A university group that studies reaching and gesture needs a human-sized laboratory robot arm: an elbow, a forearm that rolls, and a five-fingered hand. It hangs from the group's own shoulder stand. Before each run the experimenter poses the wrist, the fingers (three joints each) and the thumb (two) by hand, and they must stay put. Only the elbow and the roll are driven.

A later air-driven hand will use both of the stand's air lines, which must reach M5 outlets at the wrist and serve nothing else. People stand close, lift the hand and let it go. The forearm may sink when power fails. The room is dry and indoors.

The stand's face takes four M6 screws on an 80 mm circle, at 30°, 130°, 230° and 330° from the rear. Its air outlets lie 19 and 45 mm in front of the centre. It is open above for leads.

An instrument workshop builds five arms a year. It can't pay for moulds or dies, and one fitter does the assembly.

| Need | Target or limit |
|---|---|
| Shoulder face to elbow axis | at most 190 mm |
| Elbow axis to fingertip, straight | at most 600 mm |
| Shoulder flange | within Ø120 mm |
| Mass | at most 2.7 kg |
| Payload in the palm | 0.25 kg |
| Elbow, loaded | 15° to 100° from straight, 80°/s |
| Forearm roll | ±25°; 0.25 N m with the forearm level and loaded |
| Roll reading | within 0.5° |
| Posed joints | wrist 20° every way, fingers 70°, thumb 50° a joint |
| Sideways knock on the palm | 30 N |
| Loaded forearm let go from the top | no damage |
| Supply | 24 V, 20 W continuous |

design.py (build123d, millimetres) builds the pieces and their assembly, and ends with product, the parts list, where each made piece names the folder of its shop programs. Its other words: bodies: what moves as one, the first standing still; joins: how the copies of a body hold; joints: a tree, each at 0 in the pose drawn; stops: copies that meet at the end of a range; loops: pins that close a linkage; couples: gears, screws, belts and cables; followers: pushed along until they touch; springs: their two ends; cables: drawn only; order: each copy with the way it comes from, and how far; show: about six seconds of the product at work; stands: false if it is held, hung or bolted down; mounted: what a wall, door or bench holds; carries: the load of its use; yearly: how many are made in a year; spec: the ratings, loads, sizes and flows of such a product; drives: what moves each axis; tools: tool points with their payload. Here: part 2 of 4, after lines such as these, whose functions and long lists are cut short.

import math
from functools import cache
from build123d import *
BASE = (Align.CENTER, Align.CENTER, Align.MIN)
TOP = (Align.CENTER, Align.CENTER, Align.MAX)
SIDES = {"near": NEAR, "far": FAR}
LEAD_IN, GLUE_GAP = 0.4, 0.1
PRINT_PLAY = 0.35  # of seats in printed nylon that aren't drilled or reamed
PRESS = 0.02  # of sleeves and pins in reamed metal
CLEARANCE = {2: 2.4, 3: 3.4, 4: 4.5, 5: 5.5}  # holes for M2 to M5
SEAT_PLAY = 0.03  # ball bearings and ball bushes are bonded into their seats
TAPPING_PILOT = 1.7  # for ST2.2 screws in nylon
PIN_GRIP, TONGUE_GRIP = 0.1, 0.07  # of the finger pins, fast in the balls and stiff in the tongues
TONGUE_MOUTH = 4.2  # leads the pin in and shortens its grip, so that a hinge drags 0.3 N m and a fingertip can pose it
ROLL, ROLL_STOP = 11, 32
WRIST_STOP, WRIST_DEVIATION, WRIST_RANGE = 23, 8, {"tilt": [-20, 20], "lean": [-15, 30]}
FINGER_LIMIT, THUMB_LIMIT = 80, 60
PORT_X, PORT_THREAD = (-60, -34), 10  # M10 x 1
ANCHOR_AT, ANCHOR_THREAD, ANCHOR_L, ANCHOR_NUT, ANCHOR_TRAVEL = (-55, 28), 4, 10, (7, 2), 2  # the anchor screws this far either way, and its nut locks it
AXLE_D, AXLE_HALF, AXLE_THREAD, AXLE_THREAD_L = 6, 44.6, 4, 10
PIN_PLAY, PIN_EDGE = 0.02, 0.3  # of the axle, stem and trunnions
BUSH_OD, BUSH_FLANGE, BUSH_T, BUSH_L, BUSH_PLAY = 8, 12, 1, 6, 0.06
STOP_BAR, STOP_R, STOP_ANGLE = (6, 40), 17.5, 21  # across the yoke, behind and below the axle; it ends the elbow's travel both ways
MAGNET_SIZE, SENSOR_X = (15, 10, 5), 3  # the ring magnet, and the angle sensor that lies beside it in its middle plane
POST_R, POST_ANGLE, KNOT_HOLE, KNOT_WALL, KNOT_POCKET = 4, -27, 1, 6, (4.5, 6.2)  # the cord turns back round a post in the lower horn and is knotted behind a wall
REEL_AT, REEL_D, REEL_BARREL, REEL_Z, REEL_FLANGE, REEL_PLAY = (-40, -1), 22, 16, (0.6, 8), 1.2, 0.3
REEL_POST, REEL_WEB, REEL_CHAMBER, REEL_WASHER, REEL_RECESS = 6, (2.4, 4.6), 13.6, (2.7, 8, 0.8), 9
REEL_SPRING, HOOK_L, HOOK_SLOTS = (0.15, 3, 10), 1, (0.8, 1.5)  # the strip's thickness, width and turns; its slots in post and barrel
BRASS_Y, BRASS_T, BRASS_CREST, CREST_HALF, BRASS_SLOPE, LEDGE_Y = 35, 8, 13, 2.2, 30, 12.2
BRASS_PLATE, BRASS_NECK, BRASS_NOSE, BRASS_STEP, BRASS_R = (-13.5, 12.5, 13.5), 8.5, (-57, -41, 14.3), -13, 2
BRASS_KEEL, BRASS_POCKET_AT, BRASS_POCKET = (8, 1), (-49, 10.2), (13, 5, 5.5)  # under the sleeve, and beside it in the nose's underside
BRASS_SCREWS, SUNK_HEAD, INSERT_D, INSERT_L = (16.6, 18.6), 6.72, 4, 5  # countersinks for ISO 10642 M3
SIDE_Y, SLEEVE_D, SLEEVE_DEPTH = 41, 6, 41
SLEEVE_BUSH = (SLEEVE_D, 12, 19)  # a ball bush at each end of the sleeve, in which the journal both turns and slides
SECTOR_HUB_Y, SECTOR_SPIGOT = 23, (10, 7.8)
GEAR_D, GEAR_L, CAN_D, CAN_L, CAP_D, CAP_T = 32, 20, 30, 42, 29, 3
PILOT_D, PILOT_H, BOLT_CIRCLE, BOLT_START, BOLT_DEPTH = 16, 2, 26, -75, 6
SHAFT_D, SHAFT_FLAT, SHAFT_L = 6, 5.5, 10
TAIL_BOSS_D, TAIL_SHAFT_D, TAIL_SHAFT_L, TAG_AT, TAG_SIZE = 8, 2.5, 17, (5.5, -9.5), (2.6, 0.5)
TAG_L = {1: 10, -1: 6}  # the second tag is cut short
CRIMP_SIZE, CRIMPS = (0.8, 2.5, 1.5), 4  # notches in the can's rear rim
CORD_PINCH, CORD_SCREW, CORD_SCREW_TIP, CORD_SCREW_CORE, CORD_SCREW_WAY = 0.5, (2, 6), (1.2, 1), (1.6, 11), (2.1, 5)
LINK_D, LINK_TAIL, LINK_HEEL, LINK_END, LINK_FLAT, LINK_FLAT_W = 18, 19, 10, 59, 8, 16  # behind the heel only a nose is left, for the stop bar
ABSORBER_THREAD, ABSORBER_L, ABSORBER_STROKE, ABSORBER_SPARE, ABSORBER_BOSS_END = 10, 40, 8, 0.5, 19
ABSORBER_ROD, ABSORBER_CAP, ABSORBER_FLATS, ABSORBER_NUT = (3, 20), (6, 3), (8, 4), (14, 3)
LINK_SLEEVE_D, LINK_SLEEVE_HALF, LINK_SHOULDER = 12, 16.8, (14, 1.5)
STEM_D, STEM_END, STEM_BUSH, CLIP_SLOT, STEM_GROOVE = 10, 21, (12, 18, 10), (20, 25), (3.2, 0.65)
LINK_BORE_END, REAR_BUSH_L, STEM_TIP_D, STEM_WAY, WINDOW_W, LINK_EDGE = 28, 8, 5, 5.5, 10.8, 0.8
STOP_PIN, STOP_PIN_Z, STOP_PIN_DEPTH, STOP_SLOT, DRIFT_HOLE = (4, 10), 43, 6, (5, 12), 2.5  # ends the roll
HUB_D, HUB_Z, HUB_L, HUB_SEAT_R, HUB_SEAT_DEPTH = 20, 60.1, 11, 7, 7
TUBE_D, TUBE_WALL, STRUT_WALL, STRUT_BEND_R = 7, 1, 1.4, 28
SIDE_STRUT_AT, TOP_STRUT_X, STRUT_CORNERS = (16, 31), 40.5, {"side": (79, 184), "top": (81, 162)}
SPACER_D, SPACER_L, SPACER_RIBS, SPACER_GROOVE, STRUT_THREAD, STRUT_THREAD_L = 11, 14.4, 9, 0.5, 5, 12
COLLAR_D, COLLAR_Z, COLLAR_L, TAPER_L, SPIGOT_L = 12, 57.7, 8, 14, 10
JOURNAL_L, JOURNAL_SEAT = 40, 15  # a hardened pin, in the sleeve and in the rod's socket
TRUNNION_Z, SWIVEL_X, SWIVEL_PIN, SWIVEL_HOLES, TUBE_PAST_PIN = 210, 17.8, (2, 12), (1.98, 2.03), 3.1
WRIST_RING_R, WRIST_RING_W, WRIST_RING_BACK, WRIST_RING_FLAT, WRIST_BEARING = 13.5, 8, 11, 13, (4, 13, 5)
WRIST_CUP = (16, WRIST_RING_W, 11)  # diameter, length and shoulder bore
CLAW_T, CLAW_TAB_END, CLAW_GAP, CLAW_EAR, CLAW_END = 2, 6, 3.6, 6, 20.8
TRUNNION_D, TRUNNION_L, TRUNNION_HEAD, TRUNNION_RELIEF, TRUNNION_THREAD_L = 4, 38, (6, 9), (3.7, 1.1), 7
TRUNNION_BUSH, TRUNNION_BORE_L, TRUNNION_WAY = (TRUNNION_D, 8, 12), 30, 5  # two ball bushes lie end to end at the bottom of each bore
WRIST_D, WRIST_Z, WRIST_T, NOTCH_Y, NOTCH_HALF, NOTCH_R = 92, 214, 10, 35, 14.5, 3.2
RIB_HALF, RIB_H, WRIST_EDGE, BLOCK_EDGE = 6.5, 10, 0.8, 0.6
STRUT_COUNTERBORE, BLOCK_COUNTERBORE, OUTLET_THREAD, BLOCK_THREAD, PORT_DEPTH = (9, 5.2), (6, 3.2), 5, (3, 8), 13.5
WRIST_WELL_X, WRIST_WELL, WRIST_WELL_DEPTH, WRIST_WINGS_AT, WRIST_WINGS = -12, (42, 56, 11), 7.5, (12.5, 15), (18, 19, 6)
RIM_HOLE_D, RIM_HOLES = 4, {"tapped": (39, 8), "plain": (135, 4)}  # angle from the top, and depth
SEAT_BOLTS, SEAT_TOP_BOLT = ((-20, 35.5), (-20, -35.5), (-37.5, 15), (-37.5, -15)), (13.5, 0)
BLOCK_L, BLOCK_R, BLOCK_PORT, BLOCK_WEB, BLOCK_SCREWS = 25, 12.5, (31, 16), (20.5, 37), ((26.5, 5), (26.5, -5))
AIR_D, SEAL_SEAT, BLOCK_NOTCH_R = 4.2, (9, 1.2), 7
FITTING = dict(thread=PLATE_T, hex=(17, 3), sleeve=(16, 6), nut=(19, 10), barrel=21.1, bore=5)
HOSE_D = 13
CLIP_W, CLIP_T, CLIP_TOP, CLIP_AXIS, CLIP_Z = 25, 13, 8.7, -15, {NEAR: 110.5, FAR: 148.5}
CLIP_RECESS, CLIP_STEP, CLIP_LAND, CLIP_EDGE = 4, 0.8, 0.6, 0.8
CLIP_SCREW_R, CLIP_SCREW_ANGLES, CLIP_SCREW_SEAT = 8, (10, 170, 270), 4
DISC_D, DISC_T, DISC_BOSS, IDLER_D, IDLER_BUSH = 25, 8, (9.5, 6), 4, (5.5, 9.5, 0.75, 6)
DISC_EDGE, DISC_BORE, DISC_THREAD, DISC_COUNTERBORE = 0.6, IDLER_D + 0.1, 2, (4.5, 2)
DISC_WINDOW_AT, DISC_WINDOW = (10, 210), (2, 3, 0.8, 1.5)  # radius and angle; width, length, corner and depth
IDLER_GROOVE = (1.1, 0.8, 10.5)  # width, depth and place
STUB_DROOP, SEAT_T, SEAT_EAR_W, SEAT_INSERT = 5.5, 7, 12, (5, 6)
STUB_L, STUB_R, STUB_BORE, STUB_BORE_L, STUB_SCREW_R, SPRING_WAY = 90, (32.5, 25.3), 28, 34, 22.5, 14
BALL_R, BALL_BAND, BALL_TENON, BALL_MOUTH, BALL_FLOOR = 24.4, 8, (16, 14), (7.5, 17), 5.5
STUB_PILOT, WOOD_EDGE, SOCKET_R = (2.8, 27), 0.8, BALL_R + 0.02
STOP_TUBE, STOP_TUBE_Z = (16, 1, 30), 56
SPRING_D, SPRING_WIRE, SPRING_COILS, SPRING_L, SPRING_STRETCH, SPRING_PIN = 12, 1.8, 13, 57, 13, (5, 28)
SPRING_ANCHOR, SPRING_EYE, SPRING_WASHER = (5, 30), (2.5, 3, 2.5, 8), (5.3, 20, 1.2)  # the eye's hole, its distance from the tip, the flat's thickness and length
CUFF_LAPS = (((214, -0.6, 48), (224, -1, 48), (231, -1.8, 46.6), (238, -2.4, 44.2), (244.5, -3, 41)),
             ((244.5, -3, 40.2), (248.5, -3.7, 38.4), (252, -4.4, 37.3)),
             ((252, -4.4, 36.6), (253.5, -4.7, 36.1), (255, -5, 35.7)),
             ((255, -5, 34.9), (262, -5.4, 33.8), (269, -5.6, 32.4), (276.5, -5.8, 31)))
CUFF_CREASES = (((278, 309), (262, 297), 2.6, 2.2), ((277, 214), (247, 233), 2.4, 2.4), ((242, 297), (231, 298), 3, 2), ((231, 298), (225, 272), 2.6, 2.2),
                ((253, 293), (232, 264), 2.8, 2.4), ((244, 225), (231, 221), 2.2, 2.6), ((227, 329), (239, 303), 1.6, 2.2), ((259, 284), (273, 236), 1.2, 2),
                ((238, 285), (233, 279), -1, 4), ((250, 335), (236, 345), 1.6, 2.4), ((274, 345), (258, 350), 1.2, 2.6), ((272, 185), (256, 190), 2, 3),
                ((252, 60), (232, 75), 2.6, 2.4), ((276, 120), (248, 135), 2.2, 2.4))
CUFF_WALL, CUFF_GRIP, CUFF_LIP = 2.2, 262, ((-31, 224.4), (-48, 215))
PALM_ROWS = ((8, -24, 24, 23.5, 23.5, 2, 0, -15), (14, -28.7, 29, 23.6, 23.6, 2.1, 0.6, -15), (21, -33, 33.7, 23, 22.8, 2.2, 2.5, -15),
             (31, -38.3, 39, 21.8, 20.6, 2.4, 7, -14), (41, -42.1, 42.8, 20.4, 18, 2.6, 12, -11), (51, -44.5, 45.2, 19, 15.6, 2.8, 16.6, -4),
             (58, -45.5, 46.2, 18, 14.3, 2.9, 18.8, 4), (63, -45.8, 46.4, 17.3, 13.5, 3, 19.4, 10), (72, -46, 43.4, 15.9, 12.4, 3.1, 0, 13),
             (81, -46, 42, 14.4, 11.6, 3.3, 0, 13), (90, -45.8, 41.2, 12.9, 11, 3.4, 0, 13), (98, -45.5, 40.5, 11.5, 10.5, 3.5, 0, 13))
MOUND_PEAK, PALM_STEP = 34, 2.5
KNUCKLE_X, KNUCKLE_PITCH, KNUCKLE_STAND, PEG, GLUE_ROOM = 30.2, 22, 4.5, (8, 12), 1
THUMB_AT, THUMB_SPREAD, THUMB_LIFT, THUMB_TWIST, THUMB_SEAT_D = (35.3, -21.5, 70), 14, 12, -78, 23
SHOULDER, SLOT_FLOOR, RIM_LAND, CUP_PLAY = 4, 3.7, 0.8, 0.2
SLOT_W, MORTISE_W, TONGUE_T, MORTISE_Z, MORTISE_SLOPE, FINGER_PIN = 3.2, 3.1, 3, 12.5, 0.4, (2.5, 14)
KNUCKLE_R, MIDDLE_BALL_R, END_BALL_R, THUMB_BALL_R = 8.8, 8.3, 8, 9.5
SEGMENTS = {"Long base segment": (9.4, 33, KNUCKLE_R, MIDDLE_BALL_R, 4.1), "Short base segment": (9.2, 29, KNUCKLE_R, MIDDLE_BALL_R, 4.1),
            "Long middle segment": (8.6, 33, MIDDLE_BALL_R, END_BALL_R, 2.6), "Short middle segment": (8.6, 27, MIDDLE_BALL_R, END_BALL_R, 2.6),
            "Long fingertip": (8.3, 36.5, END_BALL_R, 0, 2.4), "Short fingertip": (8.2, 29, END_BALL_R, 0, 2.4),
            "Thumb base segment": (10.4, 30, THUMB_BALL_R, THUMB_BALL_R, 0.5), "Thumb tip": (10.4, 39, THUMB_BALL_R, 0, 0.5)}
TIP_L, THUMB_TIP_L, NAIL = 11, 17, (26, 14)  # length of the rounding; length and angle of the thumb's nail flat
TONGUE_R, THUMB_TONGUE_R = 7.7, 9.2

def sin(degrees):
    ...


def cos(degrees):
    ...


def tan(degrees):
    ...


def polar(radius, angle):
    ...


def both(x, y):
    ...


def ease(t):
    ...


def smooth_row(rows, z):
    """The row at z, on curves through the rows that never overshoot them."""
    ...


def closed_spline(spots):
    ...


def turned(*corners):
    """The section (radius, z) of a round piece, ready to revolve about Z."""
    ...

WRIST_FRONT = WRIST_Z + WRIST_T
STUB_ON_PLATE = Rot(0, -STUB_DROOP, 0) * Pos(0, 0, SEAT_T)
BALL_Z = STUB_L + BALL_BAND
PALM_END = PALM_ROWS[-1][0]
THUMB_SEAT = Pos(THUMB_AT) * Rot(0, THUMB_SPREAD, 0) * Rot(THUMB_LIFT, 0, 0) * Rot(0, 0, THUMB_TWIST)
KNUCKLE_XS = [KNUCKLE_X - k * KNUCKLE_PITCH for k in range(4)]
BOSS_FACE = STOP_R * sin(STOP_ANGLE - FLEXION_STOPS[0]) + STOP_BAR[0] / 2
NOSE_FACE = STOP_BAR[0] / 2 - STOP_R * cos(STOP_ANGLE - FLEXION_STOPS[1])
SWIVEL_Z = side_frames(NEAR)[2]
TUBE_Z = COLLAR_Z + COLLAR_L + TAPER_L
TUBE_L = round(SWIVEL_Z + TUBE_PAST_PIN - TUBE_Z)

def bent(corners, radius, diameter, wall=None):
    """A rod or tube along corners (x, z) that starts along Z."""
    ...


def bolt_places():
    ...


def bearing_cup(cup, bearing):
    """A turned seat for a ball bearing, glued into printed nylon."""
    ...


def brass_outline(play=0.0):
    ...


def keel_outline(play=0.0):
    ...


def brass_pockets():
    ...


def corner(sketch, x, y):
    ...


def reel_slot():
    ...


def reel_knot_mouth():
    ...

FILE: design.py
def make_reel():
    """Its spring lies in the barrel, with room for 4.6 turns. It is wound up by four, and the cord's tail is then knotted in its inner flange"""
    (start, end), (web, floor) = REEL_Z, REEL_WEB
    rim, barrel, bore = REEL_D / 2, REEL_BARREL / 2, (REEL_POST + PRINT_PLAY) / 2
    with BuildPart() as reel:
        revolve(turned((REEL_RECESS / 2, start), (rim, start), (rim, start + REEL_FLANGE), (barrel, start + REEL_FLANGE), (barrel, end - REEL_FLANGE), (rim, end - REEL_FLANGE),
                       (rim, end), (REEL_CHAMBER / 2, end), (REEL_CHAMBER / 2, floor), (bore, floor), (bore, web), (REEL_RECESS / 2, web)), Axis.Z)
        extrude(Pos(0, 0, floor) * reel_slot(), end - floor, mode=Mode.SUBTRACT)
        with Locations(reel_knot_mouth()):
            Hole(KNOT_HOLE / 2, 2 * REEL_FLANGE)
    return reel.part


def sector_hub_section():
    """z = 0 lies on the brass bracket's underside."""
    bore, nose, body, spigot = BUSH_OD / 2, (MAGNET_SIZE[1] - GLUE_GAP) / 2, MAGNET_SIZE[0] / 2, (SECTOR_SPIGOT[0] + PRESS) / 2
    start, end = SECTOR_HUB_Y - BRASS_Y, SECTOR_SPIGOT[1]
    shoulder = start + MAGNET_SIZE[2]
    return ((bore + PIN_EDGE, start), (nose, start), (nose, shoulder), (body, shoulder), (body, 0), (spigot, 0), (spigot, end - PIN_EDGE), (spigot - PIN_EDGE, end),
            (bore + PIN_EDGE, end), (bore, end - PIN_EDGE), (bore, start + PIN_EDGE))


def make_sector_hub():
    """Holds a sector's two bushes in line, and its magnet true to them"""
    with BuildPart() as hub:
        revolve(turned(*sector_hub_section()), Axis.Z)
    return hub.part


def brass_flanks():
    """The two cuts along each side of the sleeve: where the flank's foot lies (y, z), and the x at which the cut ends."""
    return ((CREST_HALF + (BRASS_CREST - BRASS_T) / tan(BRASS_SLOPE), BRASS_T, BRASS_STEP),
            (LEDGE_Y, BRASS_CREST - (LEDGE_Y - CREST_HALF) * tan(BRASS_SLOPE), BRASS_NOSE[1] + 3))


def sleeve_mouth():
    return Pos(BRASS_NOSE[0], 0, SIDE_Y - BRASS_Y) * Rot(0, -90, 0)


def make_brass_bracket():
    with BuildPart() as bracket:
        extrude(brass_outline(), BRASS_CREST)
        extrude(keel_outline(), -BRASS_KEEL[1])
        extrude(brass_pockets(), BRASS_POCKET[2], mode=Mode.SUBTRACT)
        with Locations((BRASS_STEP, 0, BRASS_T)):
            Box(30, 40, BRASS_CREST, align=(Align.MIN, Align.CENTER, Align.MIN), mode=Mode.SUBTRACT)
        for foot, level, start in brass_flanks():
            with BuildSketch(Plane.YZ.offset(start)):
                Polygon((CREST_HALF, BRASS_CREST), (foot, level), (20, level), (20, BRASS_CREST), align=None)
                mirror(about=Plane.YZ)
            extrude(amount=BRASS_NOSE[0] - start, dir=(1, 0, 0), mode=Mode.SUBTRACT)
        with Locations(sleeve_mouth()):
            CounterSinkHole((SLEEVE_BUSH[1] + SEAT_PLAY) / 2, SLEEVE_BUSH[1] / 2 + PIN_EDGE, SLEEVE_DEPTH, 90)
        with Locations(Rot(180, 0, 0)):
            CounterSinkHole(SECTOR_SPIGOT[0] / 2, SECTOR_SPIGOT[0] / 2 + LEAD_IN, BRASS_T, 90)
        with Locations((0, 0, BRASS_T)):
            with GridLocations(*BRASS_SCREWS, 2, 2):
                CounterSinkHole(CLEARANCE[3] / 2, SUNK_HEAD / 2, BRASS_T, 90)
    return bracket.part


def rod_socket_section():
    seat, spigot = (SLEEVE_D - PRESS) / 2, TUBE_D / 2 - TUBE_WALL - 0.04
    end = COLLAR_L + TAPER_L
    return ((0, JOURNAL_SEAT), (seat, JOURNAL_SEAT), (seat, PIN_EDGE), (seat + PIN_EDGE, 0), (COLLAR_D / 2, 0), (COLLAR_D / 2, COLLAR_L),
            (TUBE_D / 2, end), (spigot, end), (spigot, end + SPIGOT_L - LEAD_IN), (spigot - LEAD_IN, end + SPIGOT_L), (0, end + SPIGOT_L))


def make_rod_socket():
    """Brazed into the side rod; the journal is pressed in afterwards, and so stays hard."""
    with BuildPart() as socket:
        revolve(turned(*rod_socket_section()), Axis.Z)
    return socket.part


def make_side_rod():
    with BuildPart() as rod:
        Cylinder(TUBE_D / 2, TUBE_L, align=BASE)
        Hole(TUBE_D / 2 - TUBE_WALL)
        with Locations((0, 0, SWIVEL_Z - TUBE_Z)):
            Cylinder(SWIVEL_HOLES[1] / 2, 2 * TUBE_D, rotation=(0, 90, 0), mode=Mode.SUBTRACT)
    return rod.part


def claw_screw_places():
    """On the claw's tabs, z outward from the ring."""
    return [Rot(0, 0, angle) * Pos(WRIST_RING_FLAT + CLAW_T, 0, 0) * Rot(0, 90, 0) for angle in (45, -45)]


def claw_outline():
    inner, outer = WRIST_RING_FLAT * math.sqrt(2), (WRIST_RING_FLAT + CLAW_T) * math.sqrt(2)
    back, lean = WRIST_RING_BACK + CLAW_T, CLAW_T * cos(45)
    upper = [(WRIST_RING_BACK, inner - WRIST_RING_BACK), (CLAW_TAB_END, inner - CLAW_TAB_END), (CLAW_TAB_END + lean, inner - CLAW_TAB_END + lean),
             (outer - CLAW_EAR, CLAW_EAR), (CLAW_END, CLAW_EAR), (CLAW_END, CLAW_GAP), (back, CLAW_GAP)]
    with BuildSketch(mode=Mode.PRIVATE) as outline:
        Polygon(*[(x, -y) for x, y in upper], *reversed(upper), align=None)
        fillet([corner(outline, x, way * y) for x, y in (upper[0], upper[3], upper[6]) for way in (1, -1)], 1.6)
    return outline.sketch


def make_claw():
    """Holds the ring; its ears let the side rod swivel as the forearm rolls"""
    with BuildPart() as claw:
        extrude(claw_outline(), WRIST_RING_W / 2, both=True)
        with Locations((SWIVEL_X, 0, 0)):
            Cylinder(SWIVEL_HOLES[0] / 2, 2 * CLAW_EAR, rotation=(90, 0, 0), mode=Mode.SUBTRACT)
        with Locations(*claw_screw_places()):
            Hole(CLEARANCE[2] / 2, CLAW_T + 0.5)
    return claw.part


def make_wrist_ring():
    flat, seat = WRIST_RING_FLAT * math.sqrt(2), (WRIST_CUP[0] + PRINT_PLAY) / 2
    upper = [(0, WRIST_RING_R), (flat - WRIST_RING_R, WRIST_RING_R), (WRIST_RING_BACK, flat - WRIST_RING_BACK)]
    with BuildPart() as ring:
        with BuildSketch() as outline:
            with BuildLine():
                Polyline(*upper, *[(x, -y) for x, y in reversed(upper)])
                ThreePointArc((0, -WRIST_RING_R), (-WRIST_RING_R, 0), upper[0])
            make_face()
            fillet(outline.vertices().group_by(Axis.X)[-1], 2)
        extrude(amount=WRIST_RING_W / 2, both=True)
        with Locations((0, 0, WRIST_RING_W / 2)):
            CounterSinkHole(seat, seat + LEAD_IN, WRIST_RING_W, 90)
        with Locations(*claw_screw_places()):
            Hole(TAPPING_PILOT / 2, WRIST_RING_FLAT)
    return ring.part


def make_wrist_cup():
    return bearing_cup(WRIST_CUP, WRIST_BEARING)


def trunnion_section():
    shank, (head, length), (relief, width) = TRUNNION_D / 2, TRUNNION_HEAD, TRUNNION_RELIEF
    return ((0, -TRUNNION_L), (shank - PIN_EDGE, -TRUNNION_L), (shank, PIN_EDGE - TRUNNION_L), (shank, -length - width), (relief / 2, -length - width), (relief / 2, -length),
            (head / 2, -length), (head / 2, 0), (0, 0))


def make_trunnion():
    """Its hardened shank runs in the wrist plate's ball bushes; the ring's bearing is screwed to its head."""
    with BuildPart() as pin:
        revolve(turned(*trunnion_section()), Axis.Z)
        Hole(AXLE_THREAD / 2, TRUNNION_THREAD_L)
    return pin.part


def clip_screw_places():
    """The upper two screws go in from the clip's side, the lower one from the disc's."""
    return [polar(CLIP_SCREW_R, angle) for angle in CLIP_SCREW_ANGLES]


def make_clip():
    """Carries an idler for a hand tendon, which the wooden hand has not: x along the rod, y up, z outward from its inboard face."""
    half, floor = CLIP_W / 2, CLIP_T - CLIP_RECESS
    with BuildPart() as clip:
        with BuildSketch():
            Circle(half)
            Rectangle(CLIP_W, CLIP_TOP - CLIP_AXIS, align=(Align.CENTER, Align.MIN))
        extrude(amount=CLIP_T)
        extrude(clip.faces().sort_by(Axis.Z)[0], CLIP_LAND)
        fillet(clip.edges().filter_by(Axis.X).group_by(Axis.Y)[-1], 3)
        fillet(clip.edges().filter_by(Axis.Z).group_by(Axis.Y)[-1], CLIP_EDGE)
        Cylinder((DISC_D + PRINT_PLAY) / 2 + CLIP_LAND, CLIP_LAND, align=TOP, mode=Mode.SUBTRACT)  # recess for the disc
        with Locations((0, 0, CLIP_T)):
            Box(CLIP_W, CLIP_W, CLIP_STEP, align=(Align.CENTER, Align.MAX, Align.MAX), mode=Mode.SUBTRACT)
        with BuildSketch(Plane.XY.offset(floor)):  # flared way for the tendon
            Polygon((0, 2.5), (half + 1, 0.5), (half + 1, -8), (3, -4), (-3, -4), (-half - 1, -8), (-half - 1, 0.5), align=None)
            Circle(DISC_BOSS[0] / 2 + 0.5)
            Rectangle(3, CLIP_SCREW_R, align=(Align.CENTER, Align.MAX))
        extrude(amount=CLIP_RECESS, mode=Mode.SUBTRACT)
        with Locations(*[(x, y, CLIP_T) for x, y in clip_screw_places()[:2]]):
            CounterBoreHole(CLEARANCE[2] / 2, 2.3, CLIP_T - CLIP_SCREW_SEAT, CLIP_T)
        with Locations((*clip_screw_places()[2], CLIP_T)):
            CounterBoreHole(TAPPING_PILOT / 2, 2.3, CLIP_RECESS, CLIP_T)
        Hole((DISC_BOSS[0] + PRINT_PLAY) / 2)
        with Locations((0, -CLIP_AXIS, CLIP_T / 2)):
            Cylinder((TUBE_D + PRINT_PLAY) / 2, CLIP_W, rotation=(0, 90, 0), mode=Mode.SUBTRACT)
            Cylinder(INSERT_D / 2, CLIP_TOP, rotation=(-90, 0, 0), align=BASE, mode=Mode.SUBTRACT)
    return clip.part


def disc_window():
    with BuildSketch(Plane.XY.offset(-DISC_T), mode=Mode.PRIVATE) as window:
        with PolarLocations(DISC_WINDOW_AT[0], 1, DISC_WINDOW_AT[1]):
            RectangleRounded(*DISC_WINDOW[:3])
    return window.sketch


def make_idler_disc():
    with BuildPart() as disc:
        Cylinder(DISC_D / 2, DISC_T, align=TOP)
        chamfer(disc.edges().sort_by(Axis.Z)[0], DISC_EDGE)
        Cylinder(DISC_BOSS[0] / 2, DISC_BOSS[1], align=BASE)
        Hole(DISC_BORE / 2)
        with Locations((0, 0, DISC_BOSS[1])):
            Hole(IDLER_BUSH[0] / 2, IDLER_BUSH[3])
        with Locations(*clip_screw_places()[:2]):
            Hole(DISC_THREAD / 2)
        with Locations(Pos(*clip_screw_places()[2], -DISC_T) * Rot(180, 0, 0)):
            CounterBoreHole(CLEARANCE[2] / 2, DISC_COUNTERBORE[0] / 2, DISC_COUNTERBORE[1], DISC_T)
        extrude(disc_window(), DISC_WINDOW[3], mode=Mode.SUBTRACT)
    return disc.part


def idler_section():
    shank, head, groove, seat = IDLER_D / 2 - 0.02, IDLER_D / 2 + 0.7, -DISC_T - 0.1, DISC_BOSS[1] + IDLER_BUSH[2] + 0.05
    return ((0, groove - 1.9), (shank - 0.3, groove - 1.9), (shank, groove - 1.6), (shank, groove - 0.65), (1.6, groove - 0.65), (1.6, groove), (shank, groove),
            (shank, seat), (head, seat), (head, CLIP_T - 1), (0.75, CLIP_T - 1), (0, CLIP_T - 1.75))


def make_idler():
    width, depth, place = IDLER_GROOVE
    with BuildPart() as idler:
        revolve(turned(*idler_section()), Axis.Z)
        with BuildSketch(Plane.XY.offset(place)):  # groove for the tendon
            Circle(IDLER_D)
            Circle(idler_section()[8][0] - depth, mode=Mode.SUBTRACT)
        extrude(amount=width / 2, both=True, mode=Mode.SUBTRACT)
    return idler.part


# ---------------------------------------------------------------- centre truss and wrist plate

def link_window():
    """Through it the stem's clip is set; the cheeks left on either side take a sideways knock on the hand."""
    with BuildSketch(mode=Mode.PRIVATE) as window:
        with Locations((0, sum(CLIP_SLOT) / 2)):
            RectangleRounded(WINDOW_W, CLIP_SLOT[1] - CLIP_SLOT[0], 1.6)
    return window.sketch


def stop_slot(way):
    """One half of the slot for the stop pin, as it lies before it is turned to that end of the roll. Its floor is level with the stem."""
    width, length = STOP_SLOT
    with BuildSketch(Plane.YZ.offset(-STEM_D / 2), mode=Mode.PRIVATE) as slot:
        with Locations((way * (length - STOP_PIN[0]) / 2, STOP_PIN_Z)):
            SlotOverall(length, width)
    return slot.sketch


def absorber_boss():
    with BuildSketch(mode=Mode.PRIVATE) as boss:
        SlotCenterPoint((-STOP_R / 2, 0), (0, 0), LINK_D)
    return boss.sketch


def make_centre_link():
    with BuildPart() as link:
        with Locations((0, 0, -LINK_TAIL)):
            Cylinder(LINK_D / 2, LINK_TAIL + LINK_END, rotation=(0, 0, 90), align=BASE)
        chamfer(link.edges().filter_by(GeomType.CIRCLE), LINK_EDGE)
        extrude(Pos(0, 0, BOSS_FACE) * absorber_boss(), ABSORBER_BOSS_END - BOSS_FACE)
        with Locations((-STOP_R, 0, ABSORBER_BOSS_END)):
            Hole(ABSORBER_THREAD / 2, ABSORBER_BOSS_END)
        with Locations((NOSE_FACE, 0, -LINK_HEEL)):
            Box(LINK_D, LINK_D, LINK_TAIL, align=(Align.MAX, Align.CENTER, Align.MAX), mode=Mode.SUBTRACT)
        with Locations((0, LINK_FLAT, 0)):
            Box(3 * LINK_D, LINK_D, LINK_FLAT_W, align=(Align.CENTER, Align.MIN, Align.CENTER), mode=Mode.SUBTRACT)
        with Locations(Pos(0, LINK_FLAT, 0) * Rot(-90, 0, 0)):
            CounterSinkHole(LINK_SLEEVE_D / 2, LINK_SLEEVE_D / 2 + PIN_EDGE, LINK_D, 90)
        with Locations((0, 0, LINK_END)):
            CounterSinkHole(STEM_BUSH[0] / 2, STEM_BUSH[0] / 2 + LEAD_IN, LINK_END - LINK_BORE_END, 90)
            Hole(STEM_WAY / 2, LINK_END - CLIP_SLOT[1] + 1)
        extrude(Plane.YZ * link_window(), LINK_D, both=True, mode=Mode.SUBTRACT)
        for way in (1, -1):
            extrude(Rot(0, 0, way * ROLL_STOP) * stop_slot(way), -LINK_D, mode=Mode.SUBTRACT)
        with Locations(Pos(LINK_D / 2, 0, STOP_PIN_Z) * Rot(0, 90, 0)):
            Hole(DRIFT_HOLE / 2, LINK_D / 2)
    return link.part


def link_sleeve_section():
    bore, free, seat, shoulder = BUSH_OD / 2, (LINK_SLEEVE_D - GLUE_GAP) / 2, (LINK_SLEEVE_D + PRESS) / 2, LINK_SHOULDER[0] / 2
    half, back = LINK_SLEEVE_HALF, LINK_FLAT + LINK_SHOULDER[1]
    return ((bore + PIN_EDGE, -half), (free, -half), (free, -LINK_D / 2 - 1), (seat, -LINK_D / 2), (seat, LINK_FLAT), (shoulder, LINK_FLAT), (shoulder, back), (free, back),
            (free, half), (bore + PIN_EDGE, half), (bore, half - PIN_EDGE), (bore, PIN_EDGE - half))


def make_link_sleeve():
    """Pressed across the centre link, it sets the elbow's bushes far enough apart for a sideways knock on the hand"""
    with BuildPart() as piece:
        revolve(turned(*link_sleeve_section()), Axis.Z)
    return piece.part


def hub_seats():
    """The top strut starts under the axis and crosses up between the other two."""
    return [polar(HUB_SEAT_R, angle) for angle in (-60, 60, 180)]


def hub_section():
    stem, tip, floor, groove, step = (STEM_D - PIN_PLAY) / 2, STEM_TIP_D / 2, STEM_GROOVE[0] / 2, CLIP_SLOT[1] - 0.1, LINK_BORE_END + 0.5
    return ((0, STEM_END), (tip - LEAD_IN, STEM_END), (tip, STEM_END + LEAD_IN), (tip, groove - STEM_GROOVE[1]), (floor, groove - STEM_GROOVE[1]), (floor, groove),
            (tip, groove), (tip, step), (stem - LEAD_IN, step), (stem, step + LEAD_IN), (stem, HUB_Z), (HUB_D / 2 - 0.5, HUB_Z), (HUB_D / 2, HUB_Z + 0.5),
            (HUB_D / 2, HUB_Z + HUB_L), (0, HUB_Z + HUB_L))


def hub_slots():
    with BuildSketch(mode=Mode.PRIVATE) as slots:
        for x, y in hub_seats():
            SlotCenterPoint((1.3 * x, 1.3 * y), (x, y), TUBE_D + 0.1)
    return slots.sketch


def stop_pin_mouth():
    return Pos(-STEM_D / 2, 0, STOP_PIN_Z) * Rot(0, -90, 0)


def make_hub():
    with BuildPart() as hub:
        revolve(turned(*hub_section()), Axis.Z)
        extrude(Pos(0, 0, HUB_Z + HUB_L) * hub_slots(), -HUB_SEAT_DEPTH, mode=Mode.SUBTRACT)
        with Locations(stop_pin_mouth()):
            CounterBoreHole(DRIFT_HOLE / 2, (STOP_PIN[0] - PRESS) / 2, STOP_PIN_DEPTH, STEM_D)
    return hub.part


STRUT_START = HUB_Z + HUB_L - HUB_SEAT_DEPTH
STRUT_ENDS = [*both(*SIDE_STRUT_AT), (TOP_STRUT_X, 0)]


def strut_run(number):
    return Vector(STRUT_ENDS[number]) - Vector(hub_seats()[number])


def strut_corners(kind):
    offset = strut_run(2 if kind == "top" else 0).length
    first, second = STRUT_CORNERS[kind]
    return (0, 0), (0, first - STRUT_START), (offset, second - STRUT_START), (offset, WRIST_Z - SPACER_L - STRUT_START)


def strut(kind):
    corners = strut_corners(kind)
    with BuildPart() as tube:
        add(bent(corners, STRUT_BEND_R, TUBE_D, STRUT_WALL))
        with Locations((corners[-1][0], 0, corners[-1][1])):
            Hole(STRUT_THREAD / 2, STRUT_THREAD_L)
    return tube.part


def make_side_strut():
    return strut("side")


def make_top_strut():
    return strut("top")


def make_strut_spacer():
    with BuildPart() as spacer:
        Cylinder(SPACER_D / 2, SPACER_L, align=BASE)
        Hole(CLEARANCE[5] / 2)
        with BuildSketch(*[Plane.XY.offset(k * SPACER_L / SPACER_RIBS - SPACER_GROOVE / 2) for k in range(1, SPACER_RIBS)]):
            Circle(SPACER_D / 2)
            Circle(SPACER_D / 2 - SPACER_GROOVE, mode=Mode.SUBTRACT)
        extrude(amount=SPACER_GROOVE, mode=Mode.SUBTRACT)
    return spacer.part


def wrist_plate_outline():
    with BuildSketch(mode=Mode.PRIVATE) as outline:
        Circle(WRIST_D / 2)
        with Locations(*both(0, NOTCH_Y + NOTCH_HALF)):
            RectangleRounded(2 * NOTCH_HALF, 2 * NOTCH_HALF, NOTCH_R, mode=Mode.SUBTRACT)
        fillet(outline.vertices().filter_by(lambda v: abs(math.hypot(v.X, v.Y) - WRIST_D / 2) < 0.01 and abs(v.Y) > NOTCH_Y), 2)
    return outline.sketch


def trunnion_mouths():
    return [Pos(0, side * NOTCH_Y, TRUNNION_Z - WRIST_Z) * Rot(-90 * side, 0, 0) for side in SIDES.values()]


def rim_hole_mouths(angle):
    return [Rot(0, 0, side * angle) * Pos(WRIST_D / 2, 0, WRIST_T / 2) * Rot(0, 90, 0) for side in SIDES.values()]

def wrist_wells():
    """They lighten the plate under the hand seat: a main one, and a wing on each side of the top bolt."""
    wells = []
    for place, size in (((WRIST_WELL_X, 0), WRIST_WELL), *((place, WRIST_WINGS) for place in both(*WRIST_WINGS_AT))):
        with BuildSketch(mode=Mode.PRIVATE) as well:
            with Locations(place):
                RectangleRounded(*size)
        wells.append(well.sketch)
    return wells


def make_wrist_plate():
    """z = 0 is the face toward the elbow."""
    rim = WRIST_D / 2
    with BuildPart() as plate:
        extrude(wrist_plate_outline(), WRIST_T)
        revolve(turned((rim - WRIST_EDGE - 1, -1), (rim + 1, -1), (rim + 1, WRIST_EDGE + 1)), Axis.Z, mode=Mode.SUBTRACT)
        Box(2 * RIB_HALF, 2 * NOTCH_Y, RIB_H, align=TOP)
        with Locations(*trunnion_mouths()):
            CounterSinkHole((TRUNNION_BUSH[1] + SEAT_PLAY) / 2, TRUNNION_BUSH[1] / 2 + LEAD_IN, TRUNNION_BORE_L, 90)
            with Locations((0, 0, -TRUNNION_BORE_L)):
                CounterSinkHole(TRUNNION_WAY / 2, TRUNNION_BUSH[1] / 2, NOTCH_Y - TRUNNION_BORE_L + 1, 118)
        for well in wrist_wells():
            extrude(Pos(0, 0, WRIST_T) * well, -WRIST_WELL_DEPTH, mode=Mode.SUBTRACT)
        with Locations((0, 0, WRIST_T)):
            with Locations(*STRUT_ENDS):
                CounterBoreHole(CLEARANCE[5] / 2, STRUT_COUNTERBORE[0] / 2, STRUT_COUNTERBORE[1], WRIST_T)
            with Locations(*BLOCK_SCREWS):
                CounterBoreHole(CLEARANCE[3] / 2, BLOCK_COUNTERBORE[0] / 2, BLOCK_COUNTERBORE[1], WRIST_T)
            with Locations(*SEAT_BOLTS, SEAT_TOP_BOLT):
                Hole(CLEARANCE[4] / 2, WRIST_T)
            with Locations(*both(*BLOCK_PORT)):  # M5 outlets for a pneumatic hand, plugged while the wooden one is on
                Hole(OUTLET_THREAD / 2, WRIST_T)
        for angle, depth in RIM_HOLES.values():
            with Locations(*rim_hole_mouths(angle)):
                Hole(RIM_HOLE_D / 2, depth)
    return plate.part


def wrist_block_outline():
    with BuildSketch(mode=Mode.PRIVATE) as outline:
        with Locations(*both(*BLOCK_PORT)):
            Circle(BLOCK_R)
        with Locations((sum(BLOCK_WEB) / 2, 0)):
            Rectangle(BLOCK_WEB[1] - BLOCK_WEB[0], 2 * BLOCK_PORT[1])
        with Locations((TOP_STRUT_X, 0)):
            Circle(BLOCK_NOTCH_R, mode=Mode.SUBTRACT)
        fillet(outline.vertices().filter_by(lambda v: v.X < BLOCK_WEB[0] + 0.1), 6)
    return outline.sketch


def make_wrist_block():
    """z = 0 lies on the wrist plate."""
    with BuildPart() as block:
        extrude(wrist_block_outline(), BLOCK_L)
        chamfer(block.edges().group_by(Axis.Z)[-1], BLOCK_EDGE)
        with Locations(*[(x, y, BLOCK_L) for x, y in both(*BLOCK_PORT)]):
            CounterBoreHole(AIR_D / 2, PORT_THREAD / 2, PORT_DEPTH, BLOCK_L)
        with Locations(*[Pos(x, y, 0) * Rot(180, 0, 0) for x, y in both(*BLOCK_PORT)]):
            Hole(SEAL_SEAT[0] / 2, SEAL_SEAT[1])
        with Locations(*[Pos(x, y, 0) * Rot(180, 0, 0) for x, y in BLOCK_SCREWS]):
            Hole(BLOCK_THREAD[0] / 2, BLOCK_THREAD[1])
    return block.part


# ---------------------------------------------------------------- cuff, stub and wrist

def stub_radius(z):
    return STUB_R[0] + (STUB_R[1] - STUB_R[0]) * z / STUB_L


def stub_screw_places():
    return [polar(STUB_SCREW_R, angle) for angle in (60, 180, 300)]


def make_hand_seat():
    """Wedge between wrist plate and stub. Its bolts are fast in brass inserts that bear on the plate, so the nuts squeeze no nylon"""
    with BuildPart() as seat:
        Cylinder(STUB_R[0], 2 * SEAT_T, align=BASE)
        split(bisect_by=Plane(STUB_ON_PLATE), keep=Keep.BOTTOM)
        with BuildSketch():
            for at in SEAT_BOLTS:
                SlotCenterPoint(Vector(at) * 0.85, at, SEAT_EAR_W)
            Circle(WRIST_D / 2 - 0.6, mode=Mode.INTERSECT)
        extrude(amount=SEAT_INSERT[1])
        with Locations(STUB_ON_PLATE):
            Cylinder(STUB_R[0] + 0.3, SEAT_T, align=BASE, mode=Mode.SUBTRACT)
            Cylinder((STUB_BORE - PRINT_PLAY) / 2, 3, align=BASE)
            Cylinder(STUB_BORE / 2 - 6, 4 * SEAT_T, mode=Mode.SUBTRACT)
        with Locations(*[STUB_ON_PLATE * Pos(x, y, -3.5) * Rot(180, 0, 0) for x, y in stub_screw_places()]):
            Cylinder(4.1, SEAT_T + 3, align=BASE, mode=Mode.SUBTRACT)
            CounterSinkHole(CLEARANCE[4] / 2, 4, 5, 90)
        with Locations((*SEAT_TOP_BOLT, SEAT_INSERT[1])):
            Cylinder(4.1, SEAT_T, align=BASE, mode=Mode.SUBTRACT)
        with Locations(*SEAT_BOLTS, SEAT_TOP_BOLT):
            Hole(SEAT_INSERT[0] / 2)
    return seat.part


def crease_height(z, angle, radius):
    total = 0
    for (z0, a0), (z1, a1), height, half in CUFF_CREASES:
        run, spot = Vector(z1 - z0, radius * math.radians(a1 - a0)), Vector(z - z0, radius * math.radians((angle - a0 + 180) % 360 - 180))
        total += height * math.exp(-((spot - run * min(max(spot.dot(run) / run.dot(run), 0), 1)).length / half) ** 2)
    return total


def cuff_lap(rows):
    """One turn of tape, as a solid."""
    count, sections = round((rows[-1][0] - rows[0][0]) / 1.6), []
    for k in range(count + 1):
        z, x, radius = smooth_row(rows, rows[0][0] + k * (rows[-1][0] - rows[0][0]) / count)
        spots = [Vector(x, 0, z) + Vector(polar(radius + crease_height(z, angle, radius), angle)) for angle in range(0, 360, 3)]
        sections.append(closed_spline(spots))
    return Solid.make_loft(sections)


def cuff_inside():
    """Lies on the plate's rim at one end and on the stub at the other."""
    rings = [(0, WRIST_Z - 1, WRIST_D / 2), (0, WRIST_FRONT, WRIST_D / 2), (-1.2, WRIST_FRONT + SEAT_INSERT[1], WRIST_D / 2 - 1)]
    rings += [(x, z, radius - CUFF_WALL) for rows in CUFF_LAPS for z, x, radius in rows[:-1] if WRIST_FRONT + 10 < z < CUFF_GRIP]
    rings += [(-(z - WRIST_FRONT) * tan(STUB_DROOP), z, stub_radius((z - WRIST_FRONT) / cos(STUB_DROOP) - SEAT_T) + 0.05) for z in (CUFF_GRIP, CUFF_LAPS[-1][-1][0] + 1)]
    return Solid.make_loft([Wire.make_circle(radius, Plane((x, 0, z))) for x, z, radius in rings], ruled=True)


def cuff_trim():
    """What is left off the rear edge: it only laps the underside of the plate."""
    (knee, front), (bottom, rear) = CUFF_LIP
    with BuildPart(mode=Mode.PRIVATE) as trim:
        with BuildSketch(Plane.XZ):
            Polygon((-70, 200), (70, 200), (70, front), (knee, front), (bottom, rear), (-70, rear), align=None)
        extrude(amount=70, both=True)
    return trim.part


def make_cuff():
    with BuildPart() as cuff:
        for rows in CUFF_LAPS:
            add(cuff_lap(rows))
        add(cuff_inside(), mode=Mode.SUBTRACT)
        add(cuff_trim(), mode=Mode.SUBTRACT)
    return cuff.part


def make_stub():
    with BuildPart() as stub:
        Cone(*STUB_R, STUB_L, align=BASE)
        chamfer(stub.edges().sort_by(Axis.Z)[-1], WOOD_EDGE)
        Cylinder(STUB_BORE / 2, STUB_BORE_L, align=BASE, mode=Mode.SUBTRACT)
        Hole(SPRING_WAY / 2)
        with Locations((0, 0, BALL_Z)):
            Sphere(SOCKET_R, mode=Mode.SUBTRACT)
        with Locations(*stub_screw_places()):
            Cylinder(STUB_PILOT[0] / 2, STUB_PILOT[1], align=BASE, mode=Mode.SUBTRACT)
        with Locations((0, 0, STUB_BORE_L)):
            Cylinder((SPRING_WASHER[1] + 0.5) / 2, SPRING_WASHER[2], align=BASE, mode=Mode.SUBTRACT)
        with Locations((0, 0, STOP_TUBE_Z)):
            Cylinder((STOP_TUBE[0] + GLUE_GAP) / 2, STUB_L, align=BASE, mode=Mode.SUBTRACT)
    return stub.part


def make_wrist_stop():
    """Stands out of the stub's socket round the spring; the ball's hollow lands on it whichever way the hand is pushed"""
    diameter, wall, length = STOP_TUBE
    with BuildPart() as tube:
        Cylinder(diameter / 2, length, align=BASE)
        Hole(diameter / 2 - wall)
    return tube.part


def ball_cone():
    """Throat and mouth (radius, z) of the ball's hollow, which lies along the stop tube at the end of the wrist's swing."""
    centre, mouth = STOP_TUBE[0] / 2 / cos(WRIST_STOP), -math.sqrt(BALL_R**2 - BALL_MOUTH[1] ** 2)
    return (BALL_MOUTH[0], (centre - BALL_MOUTH[0]) / tan(WRIST_STOP)), (centre - mouth * tan(WRIST_STOP), mouth)


def make_wrist_ball():
    """Hollow toward the stub, where the spring hooks on a pin through its centre."""
    with BuildPart() as ball:
        Sphere(BALL_R)
        split(bisect_by=Plane.XY.offset(BALL_BAND), keep=Keep.BOTTOM)
        with Locations((0, 0, BALL_BAND)):
            Cylinder((BALL_TENON[0] - GLUE_GAP) / 2, BALL_TENON[1], align=BASE)
        chamfer(ball.edges().sort_by(Axis.Z)[-1], WOOD_EDGE)
        throat, mouth = ball_cone()
        revolve(turned((0, BALL_FLOOR), (BALL_MOUTH[0], BALL_FLOOR), throat, mouth, (BALL_R, mouth[1]), (BALL_R, -BALL_R), (0, -BALL_R)), Axis.Z, mode=Mode.SUBTRACT)
        with Locations(Pos(0, -SPRING_PIN[1] / 2, 0) * Rot(-90, 0, 0)):
            Cylinder((SPRING_PIN[0] + GLUE_GAP) / 2, 2 * BALL_R, align=BASE, mode=Mode.SUBTRACT)
    return ball.part


def make_wrist_spring():
    with BuildPart() as spring:
        Cylinder(SPRING_D / 2, SPRING_L, align=BASE)
        Hole(SPRING_D / 2 - SPRING_WIRE)
    return spring.part


# ---------------------------------------------------------------- hand

def palm_section(z, low, high, back, palm, fullness, mound, mound_start):
    spots = []
    for angle in range(0, 360, 10):
        reach = (abs(cos(angle)) ** fullness + abs(sin(angle)) ** fullness) ** (-1 / fullness)
        across, deep = polar(reach, angle)
        x = (low + high) / 2 + across * (high - low) / 2
        swell = mound * ease((x - mound_start) / (MOUND_PEAK - mound_start)) * ease((0.9 - sin(angle)) / 1.05)
        spots.append(Vector(x, deep * (back if deep > 0 else palm) - swell, z))
    return closed_spline(spots)


@cache
def palm_body():
    count = round((PALM_END - BALL_BAND) / PALM_STEP)
    return Solid.make_loft([palm_section(*smooth_row(PALM_ROWS, BALL_BAND + k * PALM_STEP)) for k in range(count + 1)])


def make_palm():
    with BuildPart() as palm:
        add(palm_body())
        with Locations(Pos(0, 0, BALL_BAND) * Rot(180, 0, 0)):
            Hole(BALL_TENON[0] / 2, BALL_TENON[1] + GLUE_ROOM)
        with Locations(*[(x, 0, PALM_END) for x in KNUCKLE_XS]):
            Hole(PEG[0] / 2, PEG[1] + GLUE_ROOM)
        with Locations(THUMB_SEAT * Pos(0, 0, -KNUCKLE_STAND)):
            Cylinder(THUMB_SEAT_D / 2, 40, align=BASE, mode=Mode.SUBTRACT)
            Hole(PEG[0] / 2, PEG[1] + GLUE_ROOM)
    return palm.part


def knuckle(radius):
    with BuildPart() as piece:
        Sphere(radius)
        split(bisect_by=Plane.XY.offset(-KNUCKLE_STAND))
        with Locations((0, 0, -KNUCKLE_STAND)):
            Cylinder((PEG[0] - GLUE_GAP) / 2, PEG[1], align=TOP)
        chamfer(piece.edges().sort_by(Axis.Z)[0], WOOD_EDGE)
        add(ball_cuts(0), mode=Mode.SUBTRACT)
    return piece.part


def ball_cuts(z):
    """Slot and pin hole of the ball whose centre is at z."""
    with BuildPart(mode=Mode.PRIVATE) as cuts:
        with Locations((0, 0, z - SLOT_FLOOR)):
            Box(SLOT_W, 30, 20, align=BASE)
        with Locations((0, 0, z)):
            Cylinder((FINGER_PIN[0] - PIN_GRIP) / 2, 30, rotation=(0, 90, 0))
    return cuts.part


def rim_z(radius, seat):
    """Where a segment's cup ends, leaving a land at its rim."""
    return math.sqrt((seat + CUP_PLAY) ** 2 - (radius - RIM_LAND) ** 2)


def tip_points(name):
    radius, length = SEGMENTS[name][:2]
    rounding = THUMB_TIP_L if name == "Thumb tip" else TIP_L
    nose = radius * (0.5 if name == "Thumb tip" else 0.8)
    flank = (rounding - nose) ** 2 / (2 * (radius - nose)) + (radius + nose) / 2
    lean = math.degrees(math.asin((rounding - nose) / (flank - nose)))
    return (radius, length - rounding), (nose * cos(lean), length - nose + nose * sin(lean)), flank, nose


def segment(name):
    radius, length, seat, ball, relief = SEGMENTS[name]
    rim = rim_z(radius, seat)
    with BuildPart() as piece:
        with BuildSketch(Plane.XZ):
            with BuildLine():
                RadiusArc((0, seat + CUP_PLAY), (radius - RIM_LAND, rim), seat + CUP_PLAY)
                if ball:
                    neck = (math.sqrt(ball**2 - SHOULDER**2), length - SHOULDER)
                    Polyline((radius - RIM_LAND, rim), (radius, rim), (radius, neck[1] - WOOD_EDGE), (radius - WOOD_EDGE, neck[1]), neck)
                    ThreePointArc(neck, (ball, length), (0, length + ball))
                else:
                    start, blend, flank, nose = tip_points(name)
                    Polyline((radius - RIM_LAND, rim), (radius, rim), start)
                    RadiusArc(start, blend, -flank)
                    RadiusArc(blend, (0, length), -nose)
                Line((0, length + ball), (0, seat + CUP_PLAY))
            make_face()
        revolve(axis=Axis.Z)
        split(bisect_by=Plane((0, 0, relief), z_dir=(0, 1, 1)))  # relief on the palm side
        with BuildSketch(Plane.YZ):  # mortise for the tongue
            Polygon((-15, 0), (15, 0), (15, MORTISE_Z + 15 * MORTISE_SLOPE), (-15, MORTISE_Z - 15 * MORTISE_SLOPE), align=None)
        extrude(amount=MORTISE_W / 2, both=True, mode=Mode.SUBTRACT)
        if ball:
            add(ball_cuts(length), mode=Mode.SUBTRACT)
        if name == "Thumb tip":
            split(bisect_by=Plane((0, radius, length - NAIL[0]), z_dir=(0, -cos(NAIL[1]), -sin(NAIL[1]))))
    return piece.part


def tongue_outline(radius, limit):
    """x to the back, y along the segment. Its heel stops the straight finger, its front edge the bent one."""
    tail = SLOT_FLOOR - 0.05
    heel = (math.sqrt(radius**2 - tail**2), -tail)
    touch = polar(tail, 270 - limit)
    way = Vector(polar(1, 180 - limit))
    toe = Vector(touch) + way * math.sqrt(radius**2 - tail**2)
    with BuildSketch(mode=Mode.PRIVATE) as outline:
        with BuildLine():
            RadiusArc(touch, (0, -tail), -tail)
            Line((0, -tail), heel)
            RadiusArc(heel, (radius, 0), -radius)
            Polyline((radius, 0), (radius, MORTISE_Z + radius * MORTISE_SLOPE), (-4, MORTISE_Z - 4 * MORTISE_SLOPE), (-4, toe.Y + 1), toe, touch)
        make_face()
    return outline.sketch


def tongue(radius, limit):
    with BuildPart() as piece:
        extrude(tongue_outline(radius, limit), TONGUE_T)
        with Locations((0, 0, TONGUE_T)):
            CounterSinkHole((FINGER_PIN[0] - TONGUE_GRIP) / 2, TONGUE_MOUTH / 2, TONGUE_T, 90)
    return piece.part


def make_knuckle():
    return knuckle(KNUCKLE_R)


def make_thumb_knuckle():
    return knuckle(THUMB_BALL_R)


def make_long_base_segment():
    return segment("Long base segment")


def make_short_base_segment():
    return segment("Short base segment")


def make_long_middle_segment():
    return segment("Long middle segment")


def make_short_middle_segment():
    return segment("Short middle segment")


def make_long_fingertip():
    return segment("Long fingertip")


def make_short_fingertip():
    return segment("Short fingertip")


def make_thumb_base_segment():
    return segment("Thumb base segment")


def make_thumb_tip():
    return segment("Thumb tip")


def make_tongue():
    return tongue(TONGUE_R, FINGER_LIMIT)


def make_thumb_tongue():
    return tongue(THUMB_TONGUE_R, THUMB_LIMIT)


# ---------------------------------------------------------------- bought parts

def screw(d, length, head, key, depth):
    """head: its section (radius, z) from the shank outward."""
    top = head[-1][1]
    with BuildPart() as piece:
        revolve(turned((0, -length), (0.39 * d, -length), (d / 2, 0.12 * d - length), *head, (0, top)), Axis.Z)
        with BuildSketch(Plane.XY.offset(top)):
            RegularPolygon(key / 2, 6, major_radius=False)
        extrude(amount=-depth, mode=Mode.SUBTRACT)
    return piece.part


def cap_screw(d, length):
    head, key = {2: (3.8, 1.5), 3: (5.5, 2.5), 5: (8.5, 4)}[d]
    return screw(d, length, ((d / 2, 0), (head / 2, 0), (head / 2, 0.9 * d), (0.45 * head, d)), key, 0.55 * d)


def button_screw(d, length):
    return screw(d, length, ((d / 2, 0), (0.95 * d, 0), (0.95 * d, 0.08 * d), (0.86 * d, 0.22 * d), (0.66 * d, 0.42 * d), (0.39 * d, 0.55 * d)), d / 2 + 0.5, 0.33 * d)


def countersunk_screw(length):
    return screw(3, length, ((1.5, -1.86), (3.36, 0)), 2, 1.3)


def pan_screw(d, length, head, height):
    return screw(d, length, ((d / 2, 0), (head / 2, 0), (head / 2, 0.45 * height), (0.3 * head, height)), 0.6 * d, 0.6 * height)


def set_screw(d, length):
    return screw(d, length, ((d / 2, 0),), d / 2, 0.39 * length)


def make_wood_screw():
    with BuildPart() as piece:
        revolve(turned((0, -30), (0.15, -30), (2, -25.2), (2, -2), (4, 0), (0, 0)), Axis.Z)
    return piece.part


def hexagon(flats, height, edge):
    with BuildPart(mode=Mode.PRIVATE) as piece:
        with BuildSketch():
            RegularPolygon(flats / 2, 6, major_radius=False)
        extrude(amount=height)
        start, across = flats / 2 - 0.01, flats / 2 / cos(30) + 0.01
        revolve(turned((0, 0), (start, 0), (across, edge), (across, height - edge), (start, height), (0, height)), Axis.Z, mode=Mode.INTERSECT)
    return piece.part


def nut(d, flats, height, collar=0):
    with BuildPart() as piece:
        add(hexagon(flats, height, 0.06 * flats))
        if collar:
            with Locations((0, 0, height)):
                Cone(0.47 * flats, 0.4 * flats, collar, align=BASE)
        Hole(d / 2)
    return piece.part


def make_dome_nut():
    with BuildPart() as piece:
        add(hexagon(7, 3.2, 0.43))
        Cylinder(3.3, 8, align=BASE)
        fillet(piece.edges().sort_by(Axis.Z)[-1], 3.2)
        Cylinder(2, 4.8, align=BASE, mode=Mode.SUBTRACT)
    return piece.part


def make_spring_anchor():
    """A threaded stud with a flat, pierced tip; its eye lies on the x axis."""
    (diameter, length), (hole, tip, thickness, flat) = SPRING_ANCHOR, SPRING_EYE
    with BuildPart() as piece:
        with Locations((0, 0, tip)):
            Cylinder(diameter / 2, length, align=TOP)
        chamfer(piece.edges().filter_by(GeomType.CIRCLE), LEAD_IN)
        with Locations(*[(way * (thickness + diameter) / 2, 0, tip) for way in (1, -1)]):
            Box(diameter, diameter, flat, align=TOP, mode=Mode.SUBTRACT)
        Cylinder(hole / 2, diameter, rotation=(0, 90, 0), mode=Mode.SUBTRACT)
    return piece.part


def sleeve(bore, outside, length, flange=None):
    """From z = 0 downward; a flange (diameter, thickness) stands above."""
    with BuildPart() as piece:
        Cylinder(outside / 2, length - (flange[1] if flange else 0), align=TOP)
        if flange:
            Cylinder(flange[0] / 2, flange[1], align=BASE)
        Hole(bore / 2)
    return piece.part


def ball_bush(bore, outside, length):
    """Stands on z = 0; its end rings lie a little inside the sleeve."""
    with BuildPart() as piece:
        Cylinder(outside / 2, length, align=BASE)
        chamfer(piece.edges().filter_by(GeomType.CIRCLE), 0.02 * outside)
        with Locations((0, 0, 0), (0, 0, length)):
            Cylinder(0.3 * outside + 0.2 * bore, 0.06 * outside, mode=Mode.SUBTRACT)
        Hole(bore / 2 + 0.02)
    return piece.part


def washer(bore, outside, thickness):
    with BuildPart() as piece:
        Cylinder(outside / 2, thickness, align=BASE)
        Hole(bore / 2)
    return piece.part


def make_spring_washer():
    bore, outside, thickness = SPRING_WASHER
    with BuildPart() as piece:
        Cylinder(outside / 2, thickness, align=BASE)
        fillet(piece.edges().filter_by(GeomType.CIRCLE).sort_by(Axis.Z)[-1], 0.2 * thickness)
        Hole(bore / 2)
    return piece.part


def make_sensor_magnet():
    outside, bore, thickness = MAGNET_SIZE
    with BuildPart() as piece:
        add(washer(bore, outside, thickness))
        fillet(piece.edges().filter_by(GeomType.CIRCLE), 0.3)
    return piece.part


def dowel_pin(d, length):
    with BuildPart() as piece:
        Cylinder(d / 2, length, align=BASE)
        chamfer(piece.edges().filter_by(GeomType.CIRCLE), d / 10)
    return piece.part


def hardened_pin(d, length):
    """ISO 8734; the end that goes in first lies on z = 0."""
    lead = d / 5
    with BuildPart() as piece:
        revolve(turned((0, 0), (d / 2 - lead * tan(15), 0), (d / 2, lead), (d / 2, length), (0, length)), Axis.Z)
        fillet(piece.edges().sort_by(Axis.Z)[-1], 0.08 * d)
    return piece.part


def make_cord_screw():
    """Its nylon tip stands on z = 0."""
    (diameter, length), (tip, stand) = CORD_SCREW, CORD_SCREW_TIP
    with BuildPart() as piece:
        with Locations((0, 0, length)):
            add(screw(diameter, length - stand, ((diameter / 2, 0),), 0.9, 1.2))
        Cylinder(tip / 2, stand, align=BASE)
    return piece.part


def make_reel_spring():
    """A flat spiral about z = 0, whose hooks bear on the sides of their slots."""
    thickness, width, turns = REEL_SPRING
    inner, outer = REEL_POST / 2 + 0.2, REEL_CHAMBER / 2 - 0.2
    ends = [(-1) ** k * (inner + (outer - inner) * k / (2 * turns)) for k in range(2 * turns + 1)]
    with BuildPart() as piece:
        with BuildSketch():
            with BuildLine():
                for a, b in zip(ends, ends[1:]):
                    for side in (-1, 1):
                        CenterArc(((a + b) / 2, 0), (abs(a - b) + side * thickness) / 2, 0 if a > 0 else 180, 180)
                for end in (inner, outer):
                    Line((end - thickness / 2, 0), (end + thickness / 2, 0))
            make_face()
            with Locations((inner, HOOK_SLOTS[0] / 2)):
                Rectangle(HOOK_L, thickness, align=(Align.MAX, Align.MAX))
            with Locations((outer - thickness / 2, -HOOK_SLOTS[1] / 2)):
                Rectangle(1.5 * HOOK_L, thickness, align=(Align.MIN, Align.MIN))
        extrude(amount=width / 2, both=True)
    return piece.part


def make_absorber():
    """Threaded all along, with flats at its closed end; the rod leaves it at z = 0."""
    flats, length = ABSORBER_FLATS
    with BuildPart() as piece:
        Cylinder(ABSORBER_THREAD / 2, ABSORBER_L, align=BASE)
        chamfer(piece.edges().filter_by(GeomType.CIRCLE), LEAD_IN)
        with Locations(*[(0, way * (flats + length) / 2, ABSORBER_L) for way in (1, -1)]):
            Box(ABSORBER_THREAD, length, length, align=TOP, mode=Mode.SUBTRACT)
        Cylinder(ABSORBER_ROD[0] / 2 + 0.03, ABSORBER_ROD[1], align=BASE, mode=Mode.SUBTRACT)
    return piece.part


def make_absorber_rod():
    """Fully out, with its hardened cap."""
    with BuildPart() as piece:
        with Locations((0, 0, -ABSORBER_STROKE)):
            Cylinder(ABSORBER_ROD[0] / 2, ABSORBER_ROD[1], align=BASE)
            Cylinder(ABSORBER_CAP[0] / 2, ABSORBER_CAP[1], align=TOP)
        chamfer(piece.edges().sort_by(Axis.Z)[0], PIN_EDGE)
    return piece.part


def e_clip(groove, outside, thickness):
    with BuildPart() as piece:
        with BuildSketch():
            Circle(outside / 2)
            Circle(groove / 2, mode=Mode.SUBTRACT)
            Rectangle(outside, 0.84 * groove, align=(Align.MIN, Align.CENTER), mode=Mode.SUBTRACT)
        extrude(amount=thickness)
    return piece.part


def make_seal():
    with BuildPart() as piece:
        Torus(3.75, 0.75)
    return piece.part


def bearing_ring(bore, outside, width, which):
    """Stands on z = 0; the outer ring takes the balls and seals with it."""
    split_r = (bore + 0.32 * (outside - bore)) / 2
    with BuildPart() as piece:
        if which == "inner":
            Cylinder(split_r, width, align=BASE)
            Hole(bore / 2)
        else:
            rim = outside / 2 - 0.1 * (outside - bore)
            revolve(turned((rim, 0), (outside / 2, 0), (outside / 2, width), (rim, width), (rim, width - 0.3), (split_r + 0.05, width - 0.3), (split_r + 0.05, 0.3), (rim, 0.3)), Axis.Z)
    return piece.part


def make_gearhead():
    with BuildPart() as piece:
        Cylinder(GEAR_D / 2, GEAR_L, align=TOP)
        chamfer(piece.edges().filter_by(GeomType.CIRCLE), 0.3)
        Cylinder(PILOT_D / 2, PILOT_H, align=BASE)
        Hole(SHAFT_D / 2 + 0.03, 8)
        with Locations(*bolt_places()):
            Hole(1.5, BOLT_DEPTH)
    return piece.part


def make_motor():
    end = -GEAR_L - CAN_L
    with BuildPart() as piece:
        with Locations((0, 0, -GEAR_L)):
            Cylinder(CAN_D / 2, CAN_L, align=TOP)
        fillet(piece.edges().sort_by(Axis.Z)[0], 1)
        with Locations((0, 0, end)):
            with PolarLocations(CAN_D / 2, CRIMPS, 45):
                Box(*CRIMP_SIZE, align=(Align.MAX, Align.CENTER, Align.MIN), mode=Mode.SUBTRACT)
            Cylinder(TAIL_BOSS_D / 2, CAP_T, align=TOP)
            Cylinder(TAIL_SHAFT_D / 2, TAIL_SHAFT_L, align=TOP)
        for tag, length in TAG_L.items():
            with BuildSketch(Plane.XZ.offset(-TAG_AT[1])):
                with Locations((tag * TAG_AT[0], end - length / 2 + 1)):
                    SlotOverall(length + 2, TAG_SIZE[0], rotation=90)
                with Locations((tag * TAG_AT[0], end - length + 1.5)):
                    Circle(0.6, mode=Mode.SUBTRACT)
            extrude(amount=TAG_SIZE[1] / 2, both=True)
    return piece.part


def make_motor_shaft():
    with BuildPart() as piece:
        with Locations((0, 0, SHAFT_L)):
            Cylinder(SHAFT_D / 2, SHAFT_L + 8, align=TOP)
        chamfer(piece.edges().sort_by(Axis.Z)[-1], LEAD_IN)
        with Locations((SHAFT_FLAT, 0, SHAFT_L)):
            Box(SHAFT_D, SHAFT_D, 7, align=TOP, mode=Mode.SUBTRACT)
    return piece.part


FITTING_L = FITTING["hex"][1] + FITTING["sleeve"][1] + FITTING["nut"][1]


def make_hose_fitting():
    """Its M10 x 1 stud points to -z. The nut is turned as a barrel, which leaves its flats round."""
    flats, height = FITTING["nut"]
    with BuildPart() as piece:
        with BuildSketch(Plane.XY.offset(FITTING_L)):
            RegularPolygon(flats / 2, 6, major_radius=False, rotation=30)
        extrude(amount=-height)
        with Locations((0, 0, FITTING_L - height / 2)):
            Sphere(FITTING["barrel"] / 2, mode=Mode.INTERSECT)
        Cylinder(PORT_THREAD / 2, FITTING["thread"], align=TOP)
        add(hexagon(*FITTING["hex"], 0.3))
        Cylinder(FITTING["sleeve"][0] / 2, FITTING_L - 1, align=BASE)
        with Locations((0, 0, FITTING_L)):
            CounterBoreHole(FITTING["bore"] / 2, HOSE_D / 2 + 0.1, height, FITTING_L + FITTING["thread"])
    return piece.part


def make_cord_anchor():
    """The cord runs up through it and is knotted on its tip. Screwing it in raises the carriage against the sector."""
    with BuildPart() as piece:
        add(hexagon(7, 2.8, 0.3))
        Cylinder(ANCHOR_THREAD / 2, ANCHOR_L, align=TOP)
        Hole(0.65)
    return piece.part
